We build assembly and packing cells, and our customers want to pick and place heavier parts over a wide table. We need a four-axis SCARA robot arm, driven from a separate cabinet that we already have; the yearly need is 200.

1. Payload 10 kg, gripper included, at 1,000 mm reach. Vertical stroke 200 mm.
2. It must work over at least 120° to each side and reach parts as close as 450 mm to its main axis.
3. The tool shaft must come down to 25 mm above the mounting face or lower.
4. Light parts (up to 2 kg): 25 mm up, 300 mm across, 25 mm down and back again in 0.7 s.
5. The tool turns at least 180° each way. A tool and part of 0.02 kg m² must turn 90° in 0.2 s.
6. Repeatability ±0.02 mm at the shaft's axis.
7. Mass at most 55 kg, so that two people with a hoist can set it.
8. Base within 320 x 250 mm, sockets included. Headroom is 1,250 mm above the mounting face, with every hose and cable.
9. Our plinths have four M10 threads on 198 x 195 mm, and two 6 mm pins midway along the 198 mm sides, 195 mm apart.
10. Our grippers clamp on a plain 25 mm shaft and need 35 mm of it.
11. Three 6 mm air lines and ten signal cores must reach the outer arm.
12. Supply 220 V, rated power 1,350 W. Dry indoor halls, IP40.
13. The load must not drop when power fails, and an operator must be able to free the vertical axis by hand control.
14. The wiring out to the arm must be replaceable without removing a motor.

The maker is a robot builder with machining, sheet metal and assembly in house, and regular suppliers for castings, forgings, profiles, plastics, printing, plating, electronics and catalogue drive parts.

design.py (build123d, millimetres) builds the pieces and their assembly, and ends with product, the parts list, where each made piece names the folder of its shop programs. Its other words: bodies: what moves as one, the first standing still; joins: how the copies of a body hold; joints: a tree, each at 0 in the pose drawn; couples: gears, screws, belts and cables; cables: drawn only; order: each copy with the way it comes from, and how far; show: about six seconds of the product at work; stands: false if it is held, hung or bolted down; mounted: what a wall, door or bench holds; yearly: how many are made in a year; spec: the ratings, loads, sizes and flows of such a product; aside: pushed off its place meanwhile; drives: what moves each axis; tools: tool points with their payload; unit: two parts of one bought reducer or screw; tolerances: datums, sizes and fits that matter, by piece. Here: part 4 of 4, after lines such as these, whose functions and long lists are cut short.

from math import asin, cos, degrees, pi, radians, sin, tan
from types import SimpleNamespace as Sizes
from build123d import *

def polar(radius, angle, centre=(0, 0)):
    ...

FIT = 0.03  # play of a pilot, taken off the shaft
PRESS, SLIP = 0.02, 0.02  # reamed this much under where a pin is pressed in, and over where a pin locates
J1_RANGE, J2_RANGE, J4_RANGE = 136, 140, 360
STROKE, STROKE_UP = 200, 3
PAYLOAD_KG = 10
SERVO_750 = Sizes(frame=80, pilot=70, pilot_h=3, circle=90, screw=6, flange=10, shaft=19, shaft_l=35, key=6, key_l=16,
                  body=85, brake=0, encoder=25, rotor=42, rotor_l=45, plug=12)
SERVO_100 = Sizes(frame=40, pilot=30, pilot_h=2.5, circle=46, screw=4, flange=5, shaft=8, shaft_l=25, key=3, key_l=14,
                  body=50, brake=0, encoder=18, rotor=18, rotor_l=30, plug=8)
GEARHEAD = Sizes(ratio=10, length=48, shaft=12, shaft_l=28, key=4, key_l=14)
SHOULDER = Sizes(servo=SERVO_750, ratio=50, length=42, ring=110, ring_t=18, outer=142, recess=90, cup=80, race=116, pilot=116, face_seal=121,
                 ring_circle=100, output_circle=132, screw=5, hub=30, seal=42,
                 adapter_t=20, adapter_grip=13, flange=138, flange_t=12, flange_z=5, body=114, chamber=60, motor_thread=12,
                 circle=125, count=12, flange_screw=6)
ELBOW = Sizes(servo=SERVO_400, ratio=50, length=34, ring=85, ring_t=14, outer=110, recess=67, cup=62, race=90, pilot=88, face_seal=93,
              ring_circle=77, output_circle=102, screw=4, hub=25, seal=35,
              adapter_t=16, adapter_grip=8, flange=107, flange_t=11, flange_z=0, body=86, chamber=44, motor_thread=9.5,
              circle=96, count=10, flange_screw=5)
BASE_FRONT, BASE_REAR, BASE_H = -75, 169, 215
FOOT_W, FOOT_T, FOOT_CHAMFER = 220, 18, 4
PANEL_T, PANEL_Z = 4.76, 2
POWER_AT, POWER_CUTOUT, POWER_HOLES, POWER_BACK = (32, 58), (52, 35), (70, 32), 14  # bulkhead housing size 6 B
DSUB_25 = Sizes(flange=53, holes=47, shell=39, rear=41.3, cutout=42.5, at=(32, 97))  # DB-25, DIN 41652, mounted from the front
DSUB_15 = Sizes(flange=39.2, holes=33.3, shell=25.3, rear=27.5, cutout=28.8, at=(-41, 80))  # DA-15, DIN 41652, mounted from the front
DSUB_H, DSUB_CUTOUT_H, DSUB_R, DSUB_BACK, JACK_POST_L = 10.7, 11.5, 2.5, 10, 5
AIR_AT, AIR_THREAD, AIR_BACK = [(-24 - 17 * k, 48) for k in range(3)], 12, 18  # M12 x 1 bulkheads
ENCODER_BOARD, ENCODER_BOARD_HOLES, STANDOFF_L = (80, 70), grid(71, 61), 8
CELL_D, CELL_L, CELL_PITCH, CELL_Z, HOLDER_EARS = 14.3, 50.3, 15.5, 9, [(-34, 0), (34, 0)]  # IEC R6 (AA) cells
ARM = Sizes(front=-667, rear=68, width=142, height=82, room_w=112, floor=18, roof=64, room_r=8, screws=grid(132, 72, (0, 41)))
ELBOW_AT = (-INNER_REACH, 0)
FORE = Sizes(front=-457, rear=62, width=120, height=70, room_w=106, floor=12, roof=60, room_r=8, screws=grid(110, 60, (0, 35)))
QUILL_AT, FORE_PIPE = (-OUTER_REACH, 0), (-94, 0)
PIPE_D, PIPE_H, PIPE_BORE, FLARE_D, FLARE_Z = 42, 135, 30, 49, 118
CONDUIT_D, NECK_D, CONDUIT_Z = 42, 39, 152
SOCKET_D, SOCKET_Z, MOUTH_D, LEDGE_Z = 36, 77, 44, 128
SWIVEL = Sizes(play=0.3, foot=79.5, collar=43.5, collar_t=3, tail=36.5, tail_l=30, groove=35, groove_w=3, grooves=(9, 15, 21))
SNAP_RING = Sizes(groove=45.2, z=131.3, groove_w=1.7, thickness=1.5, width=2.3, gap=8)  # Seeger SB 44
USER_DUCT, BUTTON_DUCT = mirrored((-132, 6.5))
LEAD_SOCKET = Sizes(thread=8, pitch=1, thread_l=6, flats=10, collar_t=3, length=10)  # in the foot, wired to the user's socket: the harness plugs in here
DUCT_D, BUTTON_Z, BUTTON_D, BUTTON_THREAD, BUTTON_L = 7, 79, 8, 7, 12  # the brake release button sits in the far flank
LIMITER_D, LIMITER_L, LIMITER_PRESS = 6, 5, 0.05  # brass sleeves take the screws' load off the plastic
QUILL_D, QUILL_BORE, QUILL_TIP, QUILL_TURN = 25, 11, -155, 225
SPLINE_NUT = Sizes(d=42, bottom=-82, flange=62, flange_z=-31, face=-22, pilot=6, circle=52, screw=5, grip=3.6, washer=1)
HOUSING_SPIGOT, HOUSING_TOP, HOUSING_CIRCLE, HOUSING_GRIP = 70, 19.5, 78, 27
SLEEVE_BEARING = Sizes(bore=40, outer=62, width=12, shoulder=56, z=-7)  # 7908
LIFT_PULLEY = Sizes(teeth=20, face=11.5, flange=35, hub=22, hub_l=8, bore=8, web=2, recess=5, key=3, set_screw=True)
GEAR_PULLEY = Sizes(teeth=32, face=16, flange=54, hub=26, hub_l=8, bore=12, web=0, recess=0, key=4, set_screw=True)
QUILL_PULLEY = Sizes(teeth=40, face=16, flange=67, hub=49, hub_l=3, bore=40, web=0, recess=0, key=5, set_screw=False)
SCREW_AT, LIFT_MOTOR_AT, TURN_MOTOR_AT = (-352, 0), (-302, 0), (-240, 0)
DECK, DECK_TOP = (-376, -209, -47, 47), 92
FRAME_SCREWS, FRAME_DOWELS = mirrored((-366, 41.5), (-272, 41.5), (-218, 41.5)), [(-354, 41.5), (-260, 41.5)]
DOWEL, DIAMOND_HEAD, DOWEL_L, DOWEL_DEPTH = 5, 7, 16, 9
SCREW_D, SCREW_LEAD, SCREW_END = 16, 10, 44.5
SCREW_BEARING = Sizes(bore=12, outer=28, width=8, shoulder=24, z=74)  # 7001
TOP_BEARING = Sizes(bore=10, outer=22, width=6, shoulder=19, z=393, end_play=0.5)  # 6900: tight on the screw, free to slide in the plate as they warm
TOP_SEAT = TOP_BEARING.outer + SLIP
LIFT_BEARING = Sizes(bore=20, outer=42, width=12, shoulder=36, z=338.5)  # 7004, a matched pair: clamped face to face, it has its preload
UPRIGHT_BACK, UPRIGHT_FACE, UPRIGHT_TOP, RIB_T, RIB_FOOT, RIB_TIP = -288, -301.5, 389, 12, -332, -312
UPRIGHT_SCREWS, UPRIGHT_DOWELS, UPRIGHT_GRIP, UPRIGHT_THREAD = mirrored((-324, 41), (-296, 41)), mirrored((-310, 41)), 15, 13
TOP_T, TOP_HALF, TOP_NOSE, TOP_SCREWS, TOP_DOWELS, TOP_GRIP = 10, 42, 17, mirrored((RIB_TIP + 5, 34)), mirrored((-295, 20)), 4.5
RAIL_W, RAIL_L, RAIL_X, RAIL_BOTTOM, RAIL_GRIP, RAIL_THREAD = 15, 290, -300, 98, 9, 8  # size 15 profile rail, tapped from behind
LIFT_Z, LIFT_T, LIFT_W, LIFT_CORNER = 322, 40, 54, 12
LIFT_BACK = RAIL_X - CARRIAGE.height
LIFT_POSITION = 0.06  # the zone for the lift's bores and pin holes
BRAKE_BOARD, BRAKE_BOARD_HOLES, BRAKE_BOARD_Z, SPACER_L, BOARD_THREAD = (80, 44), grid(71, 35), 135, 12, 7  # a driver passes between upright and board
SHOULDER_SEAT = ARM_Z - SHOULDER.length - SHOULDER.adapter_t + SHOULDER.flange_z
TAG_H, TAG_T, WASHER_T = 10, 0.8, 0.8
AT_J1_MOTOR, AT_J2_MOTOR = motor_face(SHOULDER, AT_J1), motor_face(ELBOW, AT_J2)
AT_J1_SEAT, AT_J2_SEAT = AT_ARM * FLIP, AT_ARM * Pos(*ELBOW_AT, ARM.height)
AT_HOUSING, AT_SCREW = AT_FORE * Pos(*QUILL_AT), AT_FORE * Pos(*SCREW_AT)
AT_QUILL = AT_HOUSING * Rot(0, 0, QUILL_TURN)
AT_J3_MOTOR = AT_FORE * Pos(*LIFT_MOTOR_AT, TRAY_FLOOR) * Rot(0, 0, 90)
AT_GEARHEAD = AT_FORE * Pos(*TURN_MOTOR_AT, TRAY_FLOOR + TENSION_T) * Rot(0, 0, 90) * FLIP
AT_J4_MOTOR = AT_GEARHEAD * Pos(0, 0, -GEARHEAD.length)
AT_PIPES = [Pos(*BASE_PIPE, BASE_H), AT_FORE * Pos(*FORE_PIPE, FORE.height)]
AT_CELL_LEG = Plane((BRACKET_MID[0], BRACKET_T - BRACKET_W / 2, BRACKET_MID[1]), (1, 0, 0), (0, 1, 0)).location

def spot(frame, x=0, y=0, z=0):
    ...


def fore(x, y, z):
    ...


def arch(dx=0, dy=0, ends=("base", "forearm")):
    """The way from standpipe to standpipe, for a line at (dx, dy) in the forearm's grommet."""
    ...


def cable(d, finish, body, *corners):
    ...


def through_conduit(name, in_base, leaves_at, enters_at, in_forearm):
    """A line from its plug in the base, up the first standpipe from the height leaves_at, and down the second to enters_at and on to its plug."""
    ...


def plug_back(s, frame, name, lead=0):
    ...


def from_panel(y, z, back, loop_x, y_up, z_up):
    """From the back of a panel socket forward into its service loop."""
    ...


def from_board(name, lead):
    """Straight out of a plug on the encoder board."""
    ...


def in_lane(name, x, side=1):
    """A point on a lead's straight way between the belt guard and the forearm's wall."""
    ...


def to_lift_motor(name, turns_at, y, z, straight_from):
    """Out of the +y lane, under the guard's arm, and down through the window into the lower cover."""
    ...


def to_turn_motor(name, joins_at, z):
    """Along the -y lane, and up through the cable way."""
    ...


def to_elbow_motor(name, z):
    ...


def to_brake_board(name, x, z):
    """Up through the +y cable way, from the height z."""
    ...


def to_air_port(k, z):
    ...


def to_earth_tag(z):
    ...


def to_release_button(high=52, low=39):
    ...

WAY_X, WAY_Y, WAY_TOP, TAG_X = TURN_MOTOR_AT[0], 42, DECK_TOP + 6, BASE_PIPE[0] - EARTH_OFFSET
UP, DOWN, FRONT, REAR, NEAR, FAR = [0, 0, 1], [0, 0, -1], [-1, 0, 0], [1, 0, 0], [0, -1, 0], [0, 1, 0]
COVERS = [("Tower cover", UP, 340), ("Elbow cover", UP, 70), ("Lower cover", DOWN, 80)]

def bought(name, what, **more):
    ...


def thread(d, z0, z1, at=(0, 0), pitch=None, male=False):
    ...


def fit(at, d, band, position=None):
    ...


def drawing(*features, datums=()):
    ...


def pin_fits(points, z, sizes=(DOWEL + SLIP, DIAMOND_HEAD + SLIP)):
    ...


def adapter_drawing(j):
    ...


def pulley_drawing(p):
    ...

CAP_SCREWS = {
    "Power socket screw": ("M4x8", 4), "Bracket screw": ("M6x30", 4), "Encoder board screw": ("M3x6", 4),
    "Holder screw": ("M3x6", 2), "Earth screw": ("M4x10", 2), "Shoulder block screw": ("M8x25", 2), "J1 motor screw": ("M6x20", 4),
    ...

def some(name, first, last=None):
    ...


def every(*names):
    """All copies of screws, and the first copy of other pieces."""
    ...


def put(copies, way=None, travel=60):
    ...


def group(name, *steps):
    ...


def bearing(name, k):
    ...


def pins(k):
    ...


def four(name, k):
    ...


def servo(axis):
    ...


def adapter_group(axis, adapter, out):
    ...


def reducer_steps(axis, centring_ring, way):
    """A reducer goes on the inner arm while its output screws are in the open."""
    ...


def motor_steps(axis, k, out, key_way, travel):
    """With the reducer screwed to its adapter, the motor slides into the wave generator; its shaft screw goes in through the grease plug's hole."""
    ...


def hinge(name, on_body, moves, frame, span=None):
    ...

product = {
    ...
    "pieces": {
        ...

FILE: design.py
        **{name: {"bought": f"D-sub jack post M3, hexagon 5 x {JACK_POST_L}", "material": "brass", "finish": "zinc steel",
                  "threads": [thread(3, 0, -JACK_POST_L, male=True), thread(3, JACK_POST_L, 1)]} for name in ("Socket screw", "Outlet socket screw")},
        **bought("Air bulkhead", "push-in bulkhead union for 6 mm tube, M12 x 1", material="brass", finish="brass",
                 threads=[thread(AIR_THREAD, 0, -PANEL_T - 2, pitch=1, male=True)]),
        **{name: {"bought": "push-in fitting M5 for 6 mm tube", "material": "brass", "finish": "brass", "threads": [thread(5, 0, -3.2, male=True)]}
           for name in ("Air outlet fitting", "Air tube fitting")},
        **bought("Brake release button", "flush push button, normally open, M8 x 1, 24 V 1 A", material="aluminium", finish="black plastic", grams=4,
                 threads=[thread(BUTTON_D, 0, -BUTTON_THREAD, pitch=1, male=True)]),
        **bought("Harness grommet", "split multi-hole cable grommet and strain relief with flange, for a 30 mm bore", material="rubber EPDM", finish="black rubber"),
        **bought("Conduit ring", f"snap ring for a bore of {MOUTH_D} mm (Seeger SB {MOUTH_D})", material="spring steel", finish="blackened steel"),
        **bought("User lead socket", "M8 panel socket, 12 poles, keyed, with leads, 30 V 1.5 A", material="brass", finish="zinc steel", grams=6,
                 threads=[thread(LEAD_SOCKET.thread, 0, -LEAD_SOCKET.thread_l, pitch=LEAD_SOCKET.pitch, male=True)]),
        **bought("Quill plug", f"ribbed blanking plug for an {QUILL_BORE} mm bore", material="rubber NBR", finish="black rubber"),
        **bought("Earth tag", "earth ring terminal M4, angled, crimped", material="copper", finish="tin"),
        **{name: {"bought": "serrated lock washer DIN 6798 A 4.3", "material": "steel", "finish": "zinc steel"} for name in ("Earth washer", "Guard lock washer")},
        **bought("Spline nut lock washer", "serrated safety washer M5, 9 x 5.3 x 1", material="steel", finish="blackened steel"),
        **bought("Cell holder", "battery holder for 4 AA cells, each on its own lead", material="PP", finish="black plastic", grams=18),
        **bought("Encoder backup cell", "lithium cell ER14505 (AA), 3.6 V 2.4 Ah, not rechargeable", material="steel", finish="#6a3fa0 plastic", grams=18),
        **bought("Board spacer", f"nylon spacer 6 x 3.2 x {SPACER_L}", material="PA6", finish="white plastic"),
        **bought("Board standoff", f"STANDOFF M3x{STANDOFF_L}"),
        **bought("Bracket nut", "CLINCH M6"),
        **bought("Holder nut", "CLINCH M3"),
        **bought("Panel screw", "ISO10642 M4x12", finish="stainless steel"),
        **{name: {"bought": "ISO10642 M3x10", "finish": "stainless steel"} for name in ("Inner arm cap screw", "Forearm cap screw", "Access cap screw", "Sole cap screw")},
        **bought("Retainer screw", "ISO10642 M4x16"),
        **bought("Pulley set screw", "ISO4026 M4x6"),
        **bought("Tension washer", "ISO7089 M4"),
        **bought("Round pin", f"ISO2338 {DOWEL}x{DOWEL_L}"),
        **bought("Diamond pin", f"diamond locating pin, shank {DOWEL} m6, head {DIAMOND_HEAD} g6, {DOWEL_L} long, hardened and ground", material="steel", finish="steel"),
        **bought("Cover limiter", f"flanged compression limiter M4, {LIMITER_D} x {LIMITER_L}, knurled", material="brass", finish="brass"),
        **{name: {"bought": f"ISO4762 {size}"} for name, (size, _) in CAP_SCREWS.items()},
    },
    "bodies": {
        "base": ["Base body-1"],
        "J1 rotor": every("J1 motor rotor", "J1 key", "J1 wave generator", "J1 shaft screw, thread lock"),
        "inner arm": [*every("Inner arm beam", "J1 flexspline", "J1 reducer output", "J1 output seal", "J1 output O-ring", "J1 output screw",
                             "J2 flexspline", "J2 reducer output", "J2 output seal", "J2 output O-ring", "J2 output screw", "Shoulder centring ring",
                             "Elbow centring ring", "Shoulder stop post", "Shoulder post screw", "Elbow stop block", "Elbow block screw"),
                      *some("Elbow stop pad", 1, 2), *some("Grease plug", 1, 2), *some("Grease plug washer", 1, 2),
                      *some("Inner arm cap", 1, 2), *some("Inner arm cap screw", 1, 8), *some("Access cap", 1, 2), *some("Access cap screw", 1, 6)],
        "forearm": [*every("Forearm beam", "J2 motor stator", "J2 encoder", "J2 motor screw", "Elbow motor adapter", "J2 lip seal", "J2 O-ring",
                           "J2 adapter screw", "J2 circular spline", "J2 crossed roller bearing", "J2 reducer screw", "Elbow stop post", "Elbow post screw",
                           "Tower cover", "Elbow cover", "Lower cover", "Cover screw", "Outlet block",
                           "Outlet screw", "User outlet socket", "Brake release button", "Quill housing", "Housing screw",
                           "Bearing ring nut", "Drive frame", "Frame screw", "Lift tension plate", "Turn tension plate", "Tension screw",
                           "J3 motor stator", "J3 brake", "J3 encoder", "J3 motor screw", "Lift belt", "Screw bearing retainer", "Guard screw",
                           "Top bearing outer ring", "Upright", "Upright screw", "Top plate", "Top plate screw, high tensile", "Lift rail", "Rail screw", "Brake board",
                           "Brake board screw", "J4 motor stator", "J4 encoder", "J4 motor screw", "Gearhead case", "Gearhead screw", "Turn belt",
                           "Lower lift buffer", "Upper lift buffer", "Belt guard", "User lead socket", "Lift jack screw, thread lock", "Turn jack screw, thread lock"),
                    "Earth tag-2", "Earth screw-2", "Standpipe-2", "Harness grommet-2", *some("Forearm cap", 1, 2),
                    *some("Forearm cap screw", 1, 8), *some("Air outlet fitting", 1, 3), *some("Air tube fitting", 1, 3), *some("Round pin", 1, 3),
                    *some("Sleeve bearing outer ring", 1, 2), *some("Screw bearing outer ring", 1, 2), *some("Tension washer", 1, 8),
                    *four("Retainer screw", 0), *some("Diamond pin", 1, 3), *some("Board spacer", 1, 4), *some("Cover limiter", 1, 12),
                    *some("Outlet socket screw", 1, 2), "Earth washer-2", "Conduit ring-2", "Access cap-3", *some("Access cap screw", 7, 9),
                    *some("Guard lock washer", 1, 2)],
        "base swivel": ["Conduit swivel-1"],
        "forearm swivel": ["Conduit swivel-2"],
        "J2 rotor": every("J2 motor rotor", "J2 key", "J2 wave generator", "J2 shaft screw, thread lock"),
        "lift": [*every("Lift plate", "Lift carriage", "Carriage screw", "Ball nut", "Ball nut screw", "Quill bearing retainer", "Quill retainer screw"),
                 *some("Quill bearing outer ring", 1, 2)],
        "ball screw": [*every("Ball screw", "Ball screw key", "Screw locknut", "Top bearing inner ring"), "Lift pulley-2", "Pulley set screw-2",
                       *some("Screw bearing inner ring", 1, 2)],
        "J3 rotor": every("J3 motor rotor", "J3 key", "Lift pulley", "Pulley set screw"),
        "quill": [*every("Spline shaft", "Quill locknut", "Quill plug", "Stop collar", "Collar screw, thread lock"), *some("Quill bearing inner ring", 1, 2)],
        "sleeve": [*every("Spline sleeve", "Sleeve key", "Quill pulley", "Sleeve locknut", "Spline nut", "Spline nut screw"),
                   *some("Spline nut lock washer", 1, 4), *some("Sleeve bearing inner ring", 1, 2)],
        "gearhead shaft": [*every("Gearhead output", "Gearhead key", "Gearhead pulley"), "Pulley set screw-3"],
        "J4 rotor": every("J4 motor rotor", "J4 key", "Gearhead input"),
    },
    "joins": [
        *[[nut, "Harness bracket-1", "press"] for nut in some("Bracket nut", 1, 4) + some("Holder nut", 1, 2) + some("Board standoff", 1, 4)],
        *[[cell, "Cell holder-1", "snap"] for cell in some("Encoder backup cell", 1, 4)],
        *[[f"Harness grommet-{k}", f"Standpipe-{k}", "press"] for k in (1, 2)],
        *[[f"Conduit ring-{k}", f"Standpipe-{k}", "snap"] for k in (1, 2)],
        ["Quill plug-1", "Spline shaft-1", "press"], ["Shoulder block dowel-1", "Base body-1", "press"],
        ["J1 lip seal-1", "Shoulder motor adapter-1", "press"], ["J2 lip seal-1", "Elbow motor adapter-1", "press"],
        ["Lower lift buffer-1", "Screw bearing retainer-1", "glue"], ["Upper lift buffer-1", "Top plate-1", "glue"],
        *[[pad, f"{joint} stop block-1", "glue"] for joint in ("Shoulder", "Elbow") for pad in some(f"{joint} stop pad", 1, 2)],
        *[[f"{joint} centring ring-1", "Inner arm beam-1", "glue"] for joint in ("Shoulder", "Elbow")],
        *[[pin, holder, "press"] for k, holder in enumerate(("Forearm beam-1", "Upright-1", "Upright-1"), 1) for pin in pins(k)],
        *[[limiter_copy, f"{cover}-1", "press"] for k, (cover, *_) in enumerate(COVERS) for limiter_copy in four("Cover limiter", k)],
        ["Top bearing inner ring-1", "Ball screw-1", "press"],
        ["Stop collar-1", "Spline shaft-1", "clamp"],
    ],
    "joints": [
        hinge("J1", "base", "inner arm", AT_J1_SEAT, J1_RANGE),
        hinge("J1 rotor", "base", "J1 rotor", AT_J1_MOTOR),
        hinge("J2", "inner arm", "forearm", AT_J2_SEAT, J2_RANGE),
        hinge("J2 rotor", "forearm", "J2 rotor", AT_J2_MOTOR),
        {"name": "J3", "type": "slide", "on": "forearm", "moves": "lift", "at": list(fore(LIFT_BACK, 0, LIFT_Z + LIFT_T / 2)), "axis": UP,
         "range": [STROKE_UP - STROKE, STROKE_UP]},
        hinge("ball screw", "forearm", "ball screw", AT_SCREW * Pos(0, 0, SCREW_BEARING.z)),
        hinge("J3 rotor", "forearm", "J3 rotor", AT_J3_MOTOR),
        hinge("J4", "lift", "quill", AT_QUILL * Pos(0, 0, LIFT_BEARING.z), J4_RANGE),
        hinge("sleeve", "forearm", "sleeve", AT_QUILL),
        hinge("gearhead shaft", "forearm", "gearhead shaft", AT_GEARHEAD),
        hinge("J4 rotor", "forearm", "J4 rotor", AT_J4_MOTOR),
        *[hinge(f"{body} swivel", body, f"{body} swivel", pipe * Pos(0, 0, LEDGE_Z)) for body, pipe in zip(("base", "forearm"), AT_PIPES)],
    ],
    "couples": [
        {"follows": "J1 rotor", "drive": "J1", "ratio": -SHOULDER.ratio, "between": ["J1 wave generator-1", "J1 flexspline-1"], "unit": True},
        {"follows": "J2 rotor", "drive": "J2", "ratio": ELBOW.ratio, "between": ["J2 wave generator-1", "J2 flexspline-1"], "unit": True},
        {"follows": "ball screw", "drive": "J3", "ratio": -360 / SCREW_LEAD, "between": ["Ball screw-1", "Ball nut-1"], "unit": True},
        {"follows": "J3 rotor", "drive": "ball screw", "between": ["Lift pulley-1", "Lift pulley-2"], "belt": "Lift belt-1"},
        {"follows": "sleeve", "drive": "J4", "ratio": 1, "between": ["Spline nut-1", "Spline shaft-1"], "unit": True},
        {"follows": "gearhead shaft", "drive": "sleeve", "between": ["Gearhead pulley-1", "Quill pulley-1"], "belt": "Turn belt-1"},
        {"follows": "J4 rotor", "drive": "gearhead shaft", "ratio": GEARHEAD.ratio, "between": ["Gearhead input-1", "Gearhead output-1"], "unit": True},
    ],
    # Each speed is that axis's own top speed: J1 and J2 then run at 3920 and 5580 rpm, and their reducers allow 4800 and 5600.
    # Weight, swing and lift add up in the joint bearings, which allow 580 and 258 N m of tilt, so the controller derates combined moves:
    #   the speeds of J1 and J2, each as a share of its top speed, add up to 100% at most
    #   the lift accelerates at 17 m/s2 while that sum is under 40%, and from there evenly less, down to 2 m/s2 at 100%
    #   J1 and J2 accelerate at 615 and 2400 deg/s2 at most with 10 kg, and at 1020 and 5050 empty
    # With all of these at once, in the worst pose and with any load to 10 kg, the bearings carry 568 and 196 N m; at rest 297 and 84.
    # The drives of J3 and J4 are limited to 2 and 2.4 times their rated torque, which the belts and those bearings are sized for.
    # Lift, quill and payload weigh 125 N: under half of the lift's rating, and the brake holds 300 N.
    # J4's 12.5:1 brings the rated tool's 0.02 kg m2 down to 26 times its rotor's inertia.
    # The motors' nameplates add up to 1400 W: the controller caps the arm's continuous draw at 1350 W, losses included.
    "drives": [
        {"joint": "J1", "by": every("J1 motor stator", "J1 motor rotor"), "rated": 90, "peak": 270, "speed": 470},
        {"joint": "J2", "by": every("J2 motor stator", "J2 motor rotor"), "rated": 48, "peak": 127, "speed": 670},
        {"joint": "J3", "by": every("J3 motor stator", "J3 motor rotor"), "rated": 270, "peak": 540, "speed": 1000, "brake": True},
        {"joint": "J4", "by": every("J4 motor stator", "J4 motor rotor"), "rated": 3.7, "peak": 9, "speed": 2880},
    ],
    "tools": [{"on": "Spline shaft-1", "at": list(spot(AT_QUILL, 0, 0, QUILL_TIP)), "payload_kg": PAYLOAD_KG}],
    # Rails, all from the control cabinet. Its two-channel stop circuit first has the drives brake under power (category 1: the loaded lift stands
    # within 30 mm), and then cuts the four drives and the brake output; if the mains fail, its dynamic brakes short the motors.
    # J3's windings are shorted whenever its drive is off, to slow a load that is freed by hand.
    #   220 V three-phase from drives 1 to 4: 4.8 / 2.8 / 1.6 / 1.1 A rated and up to three times that at peak, through the power socket
    #     (10 A a pole, two poles a phase for J1) and the cables "J1 power" to "J4 power" to the motors
    #   24 V 0.3 A, backed up by a 1.2 Ah battery for the release button, and the switched brake output, which dies with the mains:
    #     power socket, "brake" cable, brake board, then to the J3 brake and the release button
    #   5 V 0.6 A and four RS-485 pairs: encoder socket, link cable, encoder board, "J1 encoder" to "J4 encoder"
    #   3.6 V 30 uA for each encoder: its own cell, through a diode on the encoder board
    #   earth: from the power socket one wire to the base's earth screw and one to the forearm's, both on bare metal; the socket's own screws bond the panel
    #   screens: each encoder lead's braid runs from the encoder's case to the last pin of its plug on the encoder board, on through the link's braid to the
    #     encoder socket's shell, and so to the drive; the board's standoffs bond them to the base. The motor leads' braids end on the motor's plug and the power socket's housing
    #   user lines: ten cores of 0.2 mm2 and three 6 mm air tubes, from the connector panel to the lead socket and the fittings under the outlet block
    "cables": [
        # Each lead ends in the keyed plug of its socket; the plugs and the single cores are left out
        # Every line to the connector panel has a service loop: the panel can be laid 120 mm behind the base, still plugged in, to reach cells and terminals
        {"d": CONDUIT_D, "finish": "#1c1c1c plastic", "through": arch(ends=("base swivel", "forearm swivel"))},
        through_conduit("J2 power", from_panel(36, 66, POWER_BACK, 63, -15, 144), 168, 47, to_elbow_motor("power", 46)),
        through_conduit("J3 power", from_panel(26, 48, POWER_BACK, 55, 21, 116), 175, 28, [in_lane("power", -200), *to_lift_motor("power", -278, 27, 15, -23)]),
        through_conduit("J4 power", from_panel(14, 66, POWER_BACK, 63, -25, 121), 135, 23, to_turn_motor("power", -187, 42)),
        through_conduit("brake", from_panel(26, 66, POWER_BACK, 57, 45, 117), 164, 39,
                        [in_lane("brake", -184), in_lane("brake", WAY_X), *to_brake_board("supply", WAY_X, 60)]),
        through_conduit("J2 encoder", from_board("J2", 20), 160, 51, [fore(-76, 14, 28), *to_elbow_motor("encoder", 60)]),
        through_conduit("J3 encoder", from_board("J3", 15), 160, 50, [in_lane("encoder", -146), *to_lift_motor("encoder", -291, 28, 16, -25)]),
        through_conduit("J4 encoder", from_board("J4", 22), 157, 47, to_turn_motor("encoder", -155, 52)),
        through_conduit("user", from_panel(*DSUB_15.at, DSUB_BACK, 59, -35, 124), 132, 21, [fore(*USER_DUCT, 29), fore(*USER_DUCT, FORE.height - LEAD_SOCKET.collar_t)]),
        through_conduit("air 1", from_panel(*AIR_AT[2], AIR_BACK - 8, 81, -40, 110), 110, 56, [fore(-117, -12, 38), *to_air_port(0, 51)]),
        through_conduit("air 2", from_panel(*AIR_AT[1], AIR_BACK - 8, 87, -55, 99), 101, 55, to_air_port(1, 16)),
        through_conduit("air 3", from_panel(*AIR_AT[0], AIR_BACK - 8, 86, 32, 91), 107, 53, to_air_port(2, 27)),
        through_conduit("earth", from_panel(12, 56, POWER_BACK, 72, -6, 96), 100, 48, [fore(-89, 34, 42), *to_earth_tag(30)]),
        cable(3, "green plastic", "base", *from_panel(12, 46, POWER_BACK, 79, -4, 90), (TAG_X, 0, 80), (TAG_X, 0, FOOT_T + TAG_H)),
        cable(7, "orange plastic", "base", *from_panel(48, 58, POWER_BACK, 39, -17, 56), (89, -55, 44),
              *[plug_back(SERVO_750, AT_J1_MOTOR, "power", lead) for lead in (36, 0)]),
        cable(4.5, "black rubber", "base", *from_board("J1", 30), *[plug_back(SERVO_750, AT_J1_MOTOR, "encoder", lead) for lead in (16, 0)]),
        cable(5.5, "black rubber", "base", *from_board("link", 62), (59, 58, 123), (59, 58, 44),
              *[(x, *DSUB_25.at) for x in (105, BASE_REAR + PANEL_T - DSUB_BACK)]),
        cable(3, "red plastic", "base", spot(AT_CELL_LEG, -27, -28, CELL_Z + 2.2), spot(AT_CELL_LEG, -27, -28, 25), *from_board("cells", 41)[::-1]),
        cable(4, "grey plastic", "forearm", *to_brake_board("coil", WAY_X - 5, 52)[::-1], in_lane("brake", WAY_X - 5), *to_lift_motor("brake", -274, 40, 20, -12)),
        *[cable(1.4, colour, "forearm", *[corner + Vector(1, 1, 1) * by for corner in to_release_button()]) for by, colour in ((-0.8, "red plastic"), (0.8, "black plastic"))],
    ],
    "order": [
        put("Base body"),
        adapter_group("J1", "Shoulder motor adapter", UP), put(["@J1 adapter"], UP), put("J1 adapter screw", UP),
        group("shoulder stop", put("Shoulder stop block"), put(["Shoulder stop pad-1"], NEAR, 10), put(["Shoulder stop pad-2"], FAR, 10)),
        put("Shoulder block dowel", UP, 20), put(["@shoulder stop"], UP), put("Shoulder block screw", UP),
        put(["Earth tag-1"], REAR), put(["Earth washer-1"], UP, 220), put(["Earth screw-1"], UP, 220),  # this tag comes with its own short lead to the power socket
        group("bracket", put("Harness bracket"), put(some("Bracket nut", 1, 4), DOWN, 20), put(some("Holder nut", 1, 2), NEAR, 10),
              put(some("Board standoff", 1, 4), FAR, 15), put("Encoder board", NEAR, 20), put("Encoder board screw", NEAR, 20),
              put("Cell holder", FAR, 20), put("Holder screw", FAR, 20), put(some("Encoder backup cell", 1, 4), FAR, 20)),
        put(["@bracket"], REAR, 100), put("Bracket screw", UP),

        group("inner arm", put("Inner arm beam"), *reducer_steps("J1", "Shoulder centring ring", DOWN), *reducer_steps("J2", "Elbow centring ring", UP),
              put("Shoulder stop post", DOWN), put("Shoulder post screw", DOWN), put("Elbow stop block", UP), put("Elbow block screw", UP),
              put(["Elbow stop pad-1"], NEAR, 10), put(["Elbow stop pad-2"], FAR, 10)),
        put(["@inner arm"], UP), *motor_steps("J1", 1, UP, REAR, 230), put("Sole cap", DOWN, 20), put(some("Sole cap screw", 1, 3), DOWN, 20),

        group("quill", put("Quill housing"), put(bearing("Sleeve bearing", 2), DOWN), put(bearing("Sleeve bearing", 1), DOWN),
              put("Bearing ring nut", DOWN), put("Spline sleeve", DOWN, 90), put("Sleeve key", [*polar(1, QUILL_TURN), 0], 30),
              put("Quill pulley", UP), put("Sleeve locknut", UP),
              put(every("Spline shaft", "Spline nut"), DOWN, 420), put(four("Spline nut lock washer", 0), DOWN, 70), put("Spline nut screw", DOWN, 70)),
        group("J3 motor", put([*servo("J3"), "J3 brake-1"]), put("J3 key", FRONT, 20)),
        group("lift plate", put("Lift plate"), put(bearing("Quill bearing", 1), UP), put(bearing("Quill bearing", 2), UP),
              put("Quill bearing retainer", UP), put("Quill retainer screw", UP), put(every("Lift rail", "Lift carriage"), REAR), put("Carriage screw", REAR),
              put(every("Ball screw", "Ball nut"), DOWN, 90), put("Lower lift buffer", DOWN, 90)),
        # The lift's drive is built and its belt set on the bench, with the bay open on all sides
        group("lift", put("Drive frame"), put("Lift tension plate", UP), put("Lift belt", FRONT, 100),
              put(["@J3 motor"], DOWN, 90), put("J3 motor screw", DOWN, 120), put(["Lift pulley-1"], UP), put(["Pulley set screw-1"], REAR, 30),
              put(bearing("Screw bearing", 1), UP), put(bearing("Screw bearing", 2), UP), put("Screw bearing retainer", UP), put(four("Retainer screw", 0), UP),
              put(["@lift plate"], UP, 80), put("Screw locknut", DOWN), put("Ball screw key", REAR, 8), put(["Lift pulley-2"], DOWN),
              put(["Pulley set screw-2"], FRONT, 30),
              put("Lift jack screw, thread lock", FRONT), put(some("Tension washer", 1, 4), UP), put(some("Tension screw", 1, 4), UP),
              group("upright", put("Upright"), put(pins(2), DOWN, 20), put(pins(3), UP, 20)),
              put(["@upright"], UP, 310), put("Upright screw", DOWN), put("Rail screw", REAR, 30),
              group("top plate", put("Top plate"), put("Upper lift buffer", DOWN, 20)), put(["@top plate"], UP), put("Top plate screw, high tensile", UP),
              put(bearing("Top bearing", 1), UP, 20), put("Ball nut screw", DOWN, 30)),  # the rail has lined the nut up by now
        group("J4 drive", put(every("Gearhead case", "Gearhead input", "Gearhead output")), put("Turn tension plate", DOWN), put("Gearhead screw", DOWN),
              put("Gearhead key", NEAR, 20), put("Gearhead pulley", DOWN), put(["Pulley set screw-3"], FAR, 30),
              group("J4 motor", put(servo("J4")), put("J4 key", NEAR, 20)), put(["@J4 motor"], UP), put("J4 motor screw", UP, 80)),
        adapter_group("J2", "Elbow motor adapter", DOWN),
        group("outlet", put("Outlet block"), put(some("Air outlet fitting", 1, 3), FRONT, 20), put(some("Air tube fitting", 1, 3), DOWN, 20),
              put("User lead socket", DOWN, 20), put("User outlet socket", UP, 30), put(some("Outlet socket screw", 1, 2), UP, 20), put("Brake release button", FAR, 20)),
        # The turn belt lies slack in its guard while the lift motor passes through it, and until the quill has lined its housing up and that is screwed fast.
        # Only then does the J4 drive go in; its jack screw sets the belt, and its plate is clamped last
        group("forearm", put("Forearm beam"), put("Belt guard", UP, 70), put(some("Guard lock washer", 1, 2), UP, 70), put("Guard screw", UP, 70),
              put(pins(1), UP, 20), put("Turn belt", UP),
              {**put(["@lift"], UP, 150), "aside": {"Turn belt-1": [0, 3, 0]}}, put("Frame screw", UP),
              put(["@quill"], DOWN, 420), put("Quill locknut", UP, 30), put("Housing screw", DOWN),
              put("Quill plug", UP, 20), put("Stop collar", DOWN), put("Collar screw, thread lock", [*polar(1, QUILL_TURN - 90), 0], 40),
              put(["@J4 drive"], UP, 170), put("Turn jack screw, thread lock", REAR, 280),
              put(some("Tension washer", 5, 8), UP, 130), put(some("Tension screw", 5, 8), UP, 130),
              put(some("Board spacer", 1, 4), REAR, 20), put("Brake board", UP), put("Brake board screw", REAR, 30),
              put(["@J2 adapter"], UP, 80), put("J2 adapter screw", UP, 80), put("Elbow stop post", DOWN), put("Elbow post screw", DOWN),
              put(["@outlet"], UP), put("Outlet screw", DOWN, 90)),
        put(["@forearm"], UP), *motor_steps("J2", 2, DOWN, FRONT, 110),

        # The standpipes are screwed in empty. The harness comes whole, with conduit, sleeves, grommets and rings on it: its plugs pass down the open bores
        # one by one, the sleeves push the grommets home, and the rings snap in behind them. Through the forearm's hatch the tubes and the user plug
        # go into the outlet block, the leads of J3 and J4 are pushed along the lanes to their sockets, and the earth tag is screwed up.
        # At the panel its power and user cores end in crimp contacts that click into the sockets. It comes out the same way, with every drive left in place
        put(some("Standpipe", 1, 2), UP), put(some("Harness grommet", 1, 2), UP, 80), put(some("Conduit swivel", 1, 2), UP), put(some("Conduit ring", 1, 2), UP),
        put(["Earth tag-2"], DOWN, 70), put(["Earth washer-2"], DOWN, 70), put(["Earth screw-2"], DOWN, 80),
        group("panel", put("Connector panel"), put(every("Power socket", "Encoder socket", "User inlet socket") + some("Air bulkhead", 1, 3), REAR, 30),
              put(every("Power socket screw") + some("Socket screw", 1, 4), REAR, 40)),
        put(["@panel"], REAR), put(some("Panel screw", 5, 8), REAR, 20), put("Front panel", FRONT, 20), put(some("Panel screw", 1, 4), FRONT, 20),
        put(["Access cap-1"], UP, 20), put(some("Access cap screw", 1, 3), UP, 20), put(some("Access cap", 2, 3), DOWN, 20), put(some("Access cap screw", 4, 9), DOWN, 20),
        *[step for beam_name in ("Inner arm", "Forearm") for k, way in ((1, FRONT), (2, REAR))
          for step in (put(some(f"{beam_name} cap", k), way, 20), put(some(f"{beam_name} cap screw", 4 * k - 3, 4 * k), way, 20))],
        *[step for k, (cover, way, travel) in enumerate(COVERS)
          for step in (group(cover, put(cover), put(four("Cover limiter", k), way, 25)), put([f"@{cover}"], way, travel), put(four("Cover screw", k), way))],
    ],
    "show": [
        {"move": {"J1": 45, "J2": 70, "J4": -115}, "seconds": 1.0},
        {"move": {"J3": -180}, "seconds": 0.5},
        {"move": {"J3": 0}, "seconds": 0.5},
        {"move": {"J1": -40, "J2": -80, "J4": 210}, "seconds": 1.6},
        {"move": {"J3": -180}, "seconds": 0.5},
        {"move": {"J4": 300}, "seconds": 0.4},
        {"move": {"J3": 0}, "seconds": 0.5},
        {"move": {"J1": 0, "J2": 0, "J4": 0}, "seconds": 1.0},
    ],
    # Bearing seats and pilots; and the chain from the beam's pins over frame, upright and carriage to the lift plate's bores,
    # which strays by 0.2 at most at the ball nut (it floats by 0.25) and by 0.3 at the quill housing (it floats by 0.5)
    "tolerances": {
        "Base body": drawing(fit((0, 0, SHOULDER_SEAT - 3), SHOULDER.body, "H8")),
        "Standpipe": drawing(fit((0, 0, FLARE_Z), SOCKET_D, "H9"), fit((0, 0, LEDGE_Z + 1.5), MOUTH_D, "H10"), fit((0, 0, SNAP_RING.z + 1), SNAP_RING.groove, "H11")),
        "Conduit swivel": drawing(fit((0, 0, FLARE_Z), SOCKET_D - SWIVEL.play, "h10"), fit((0, 0, LEDGE_Z + 1.5), SWIVEL.collar, "h11"), fit((0, 0, PIPE_H), NECK_D, "h11")),
        "Shoulder motor adapter": adapter_drawing(SHOULDER),
        "Elbow motor adapter": adapter_drawing(ELBOW),
        "Shoulder centring ring": drawing(fit((0, 0, 0), SHOULDER.pilot - FIT, "js8")),
        "Elbow centring ring": drawing(fit((0, 0, 0), ELBOW.pilot - FIT, "js8")),
        "Inner arm beam": drawing(fit((0, 0, 2), SHOULDER.pilot, "H8"), fit((*ELBOW_AT, ARM.height - 2), ELBOW.pilot, "H8")),
        "Forearm beam": drawing(fit((0, 0, 5), ELBOW.body, "H8"), fit((*QUILL_AT, 5), HOUSING_SPIGOT, "H9", 0.1),
                                datums=[(-180, 0, FORE.height), *[(*pin, FORE.height - 4) for pin in FRAME_DOWELS]]),
        "Quill housing": drawing(fit((0, 0, 5), SLEEVE_BEARING.outer, "H6")),
        "Spline sleeve": drawing(fit((0, 0, 5), SLEEVE_BEARING.bore, "js6"), fit((0, 0, SPLINE_NUT.face + 3), SPLINE_NUT.d, "H7")),
        "Quill pulley": pulley_drawing(QUILL_PULLEY),
        "Gearhead pulley": pulley_drawing(GEAR_PULLEY),
        "Lift pulley": pulley_drawing(LIFT_PULLEY),
        "Lift tension plate": drawing(fit((0, 0, 2), SERVO_100.pilot, "H7")),
        "Turn tension plate": drawing(fit((0, 0, 2), SERVO_100.pilot, "H7")),
        "Drive frame": drawing(fit((*SCREW_AT, SCREW_BEARING.z + 4), SCREW_BEARING.outer, "H6", LIFT_POSITION), *pin_fits(UPRIGHT_DOWELS, DECK_TOP - 4),
                               datums=[(-340, 41.5, FORE.height), *[(*pin, FORE.height + 4) for pin in FRAME_DOWELS]]),
        "Upright": drawing({"at": [RAIL_X, 0, LIFT_Z], "place": LIFT_POSITION / 2}, *pin_fits(TOP_DOWELS, UPRIGHT_TOP - 4, [DOWEL - PRESS] * 2),
                           datums=[(UPRIGHT_BACK - 5, 0, DECK_TOP), *[(*pin, DECK_TOP + 4) for pin in UPRIGHT_DOWELS]]),
        "Top plate": drawing(fit((*SCREW_AT, TOP_BEARING.z + 2), TOP_SEAT, "JS7", LIFT_POSITION),
                             datums=[(RIB_TIP, 0, UPRIGHT_TOP), *[(*pin, UPRIGHT_TOP + 4) for pin in TOP_DOWELS]]),
        "Lift plate": drawing(fit((*QUILL_AT, LIFT_BEARING.z + 6), LIFT_BEARING.outer, "H6", LIFT_POSITION),
                              datums=[(LIFT_BACK, 0, LIFT_Z + LIFT_T / 2), (LIFT_BACK - 6, 0, LIFT_Z)]),
    },
    "stands": False,
    "mounted": ["Base body-1"],
    "spec": {"grams": 50000, "volts": 220, "watts": 1350, "ip": 40},
}
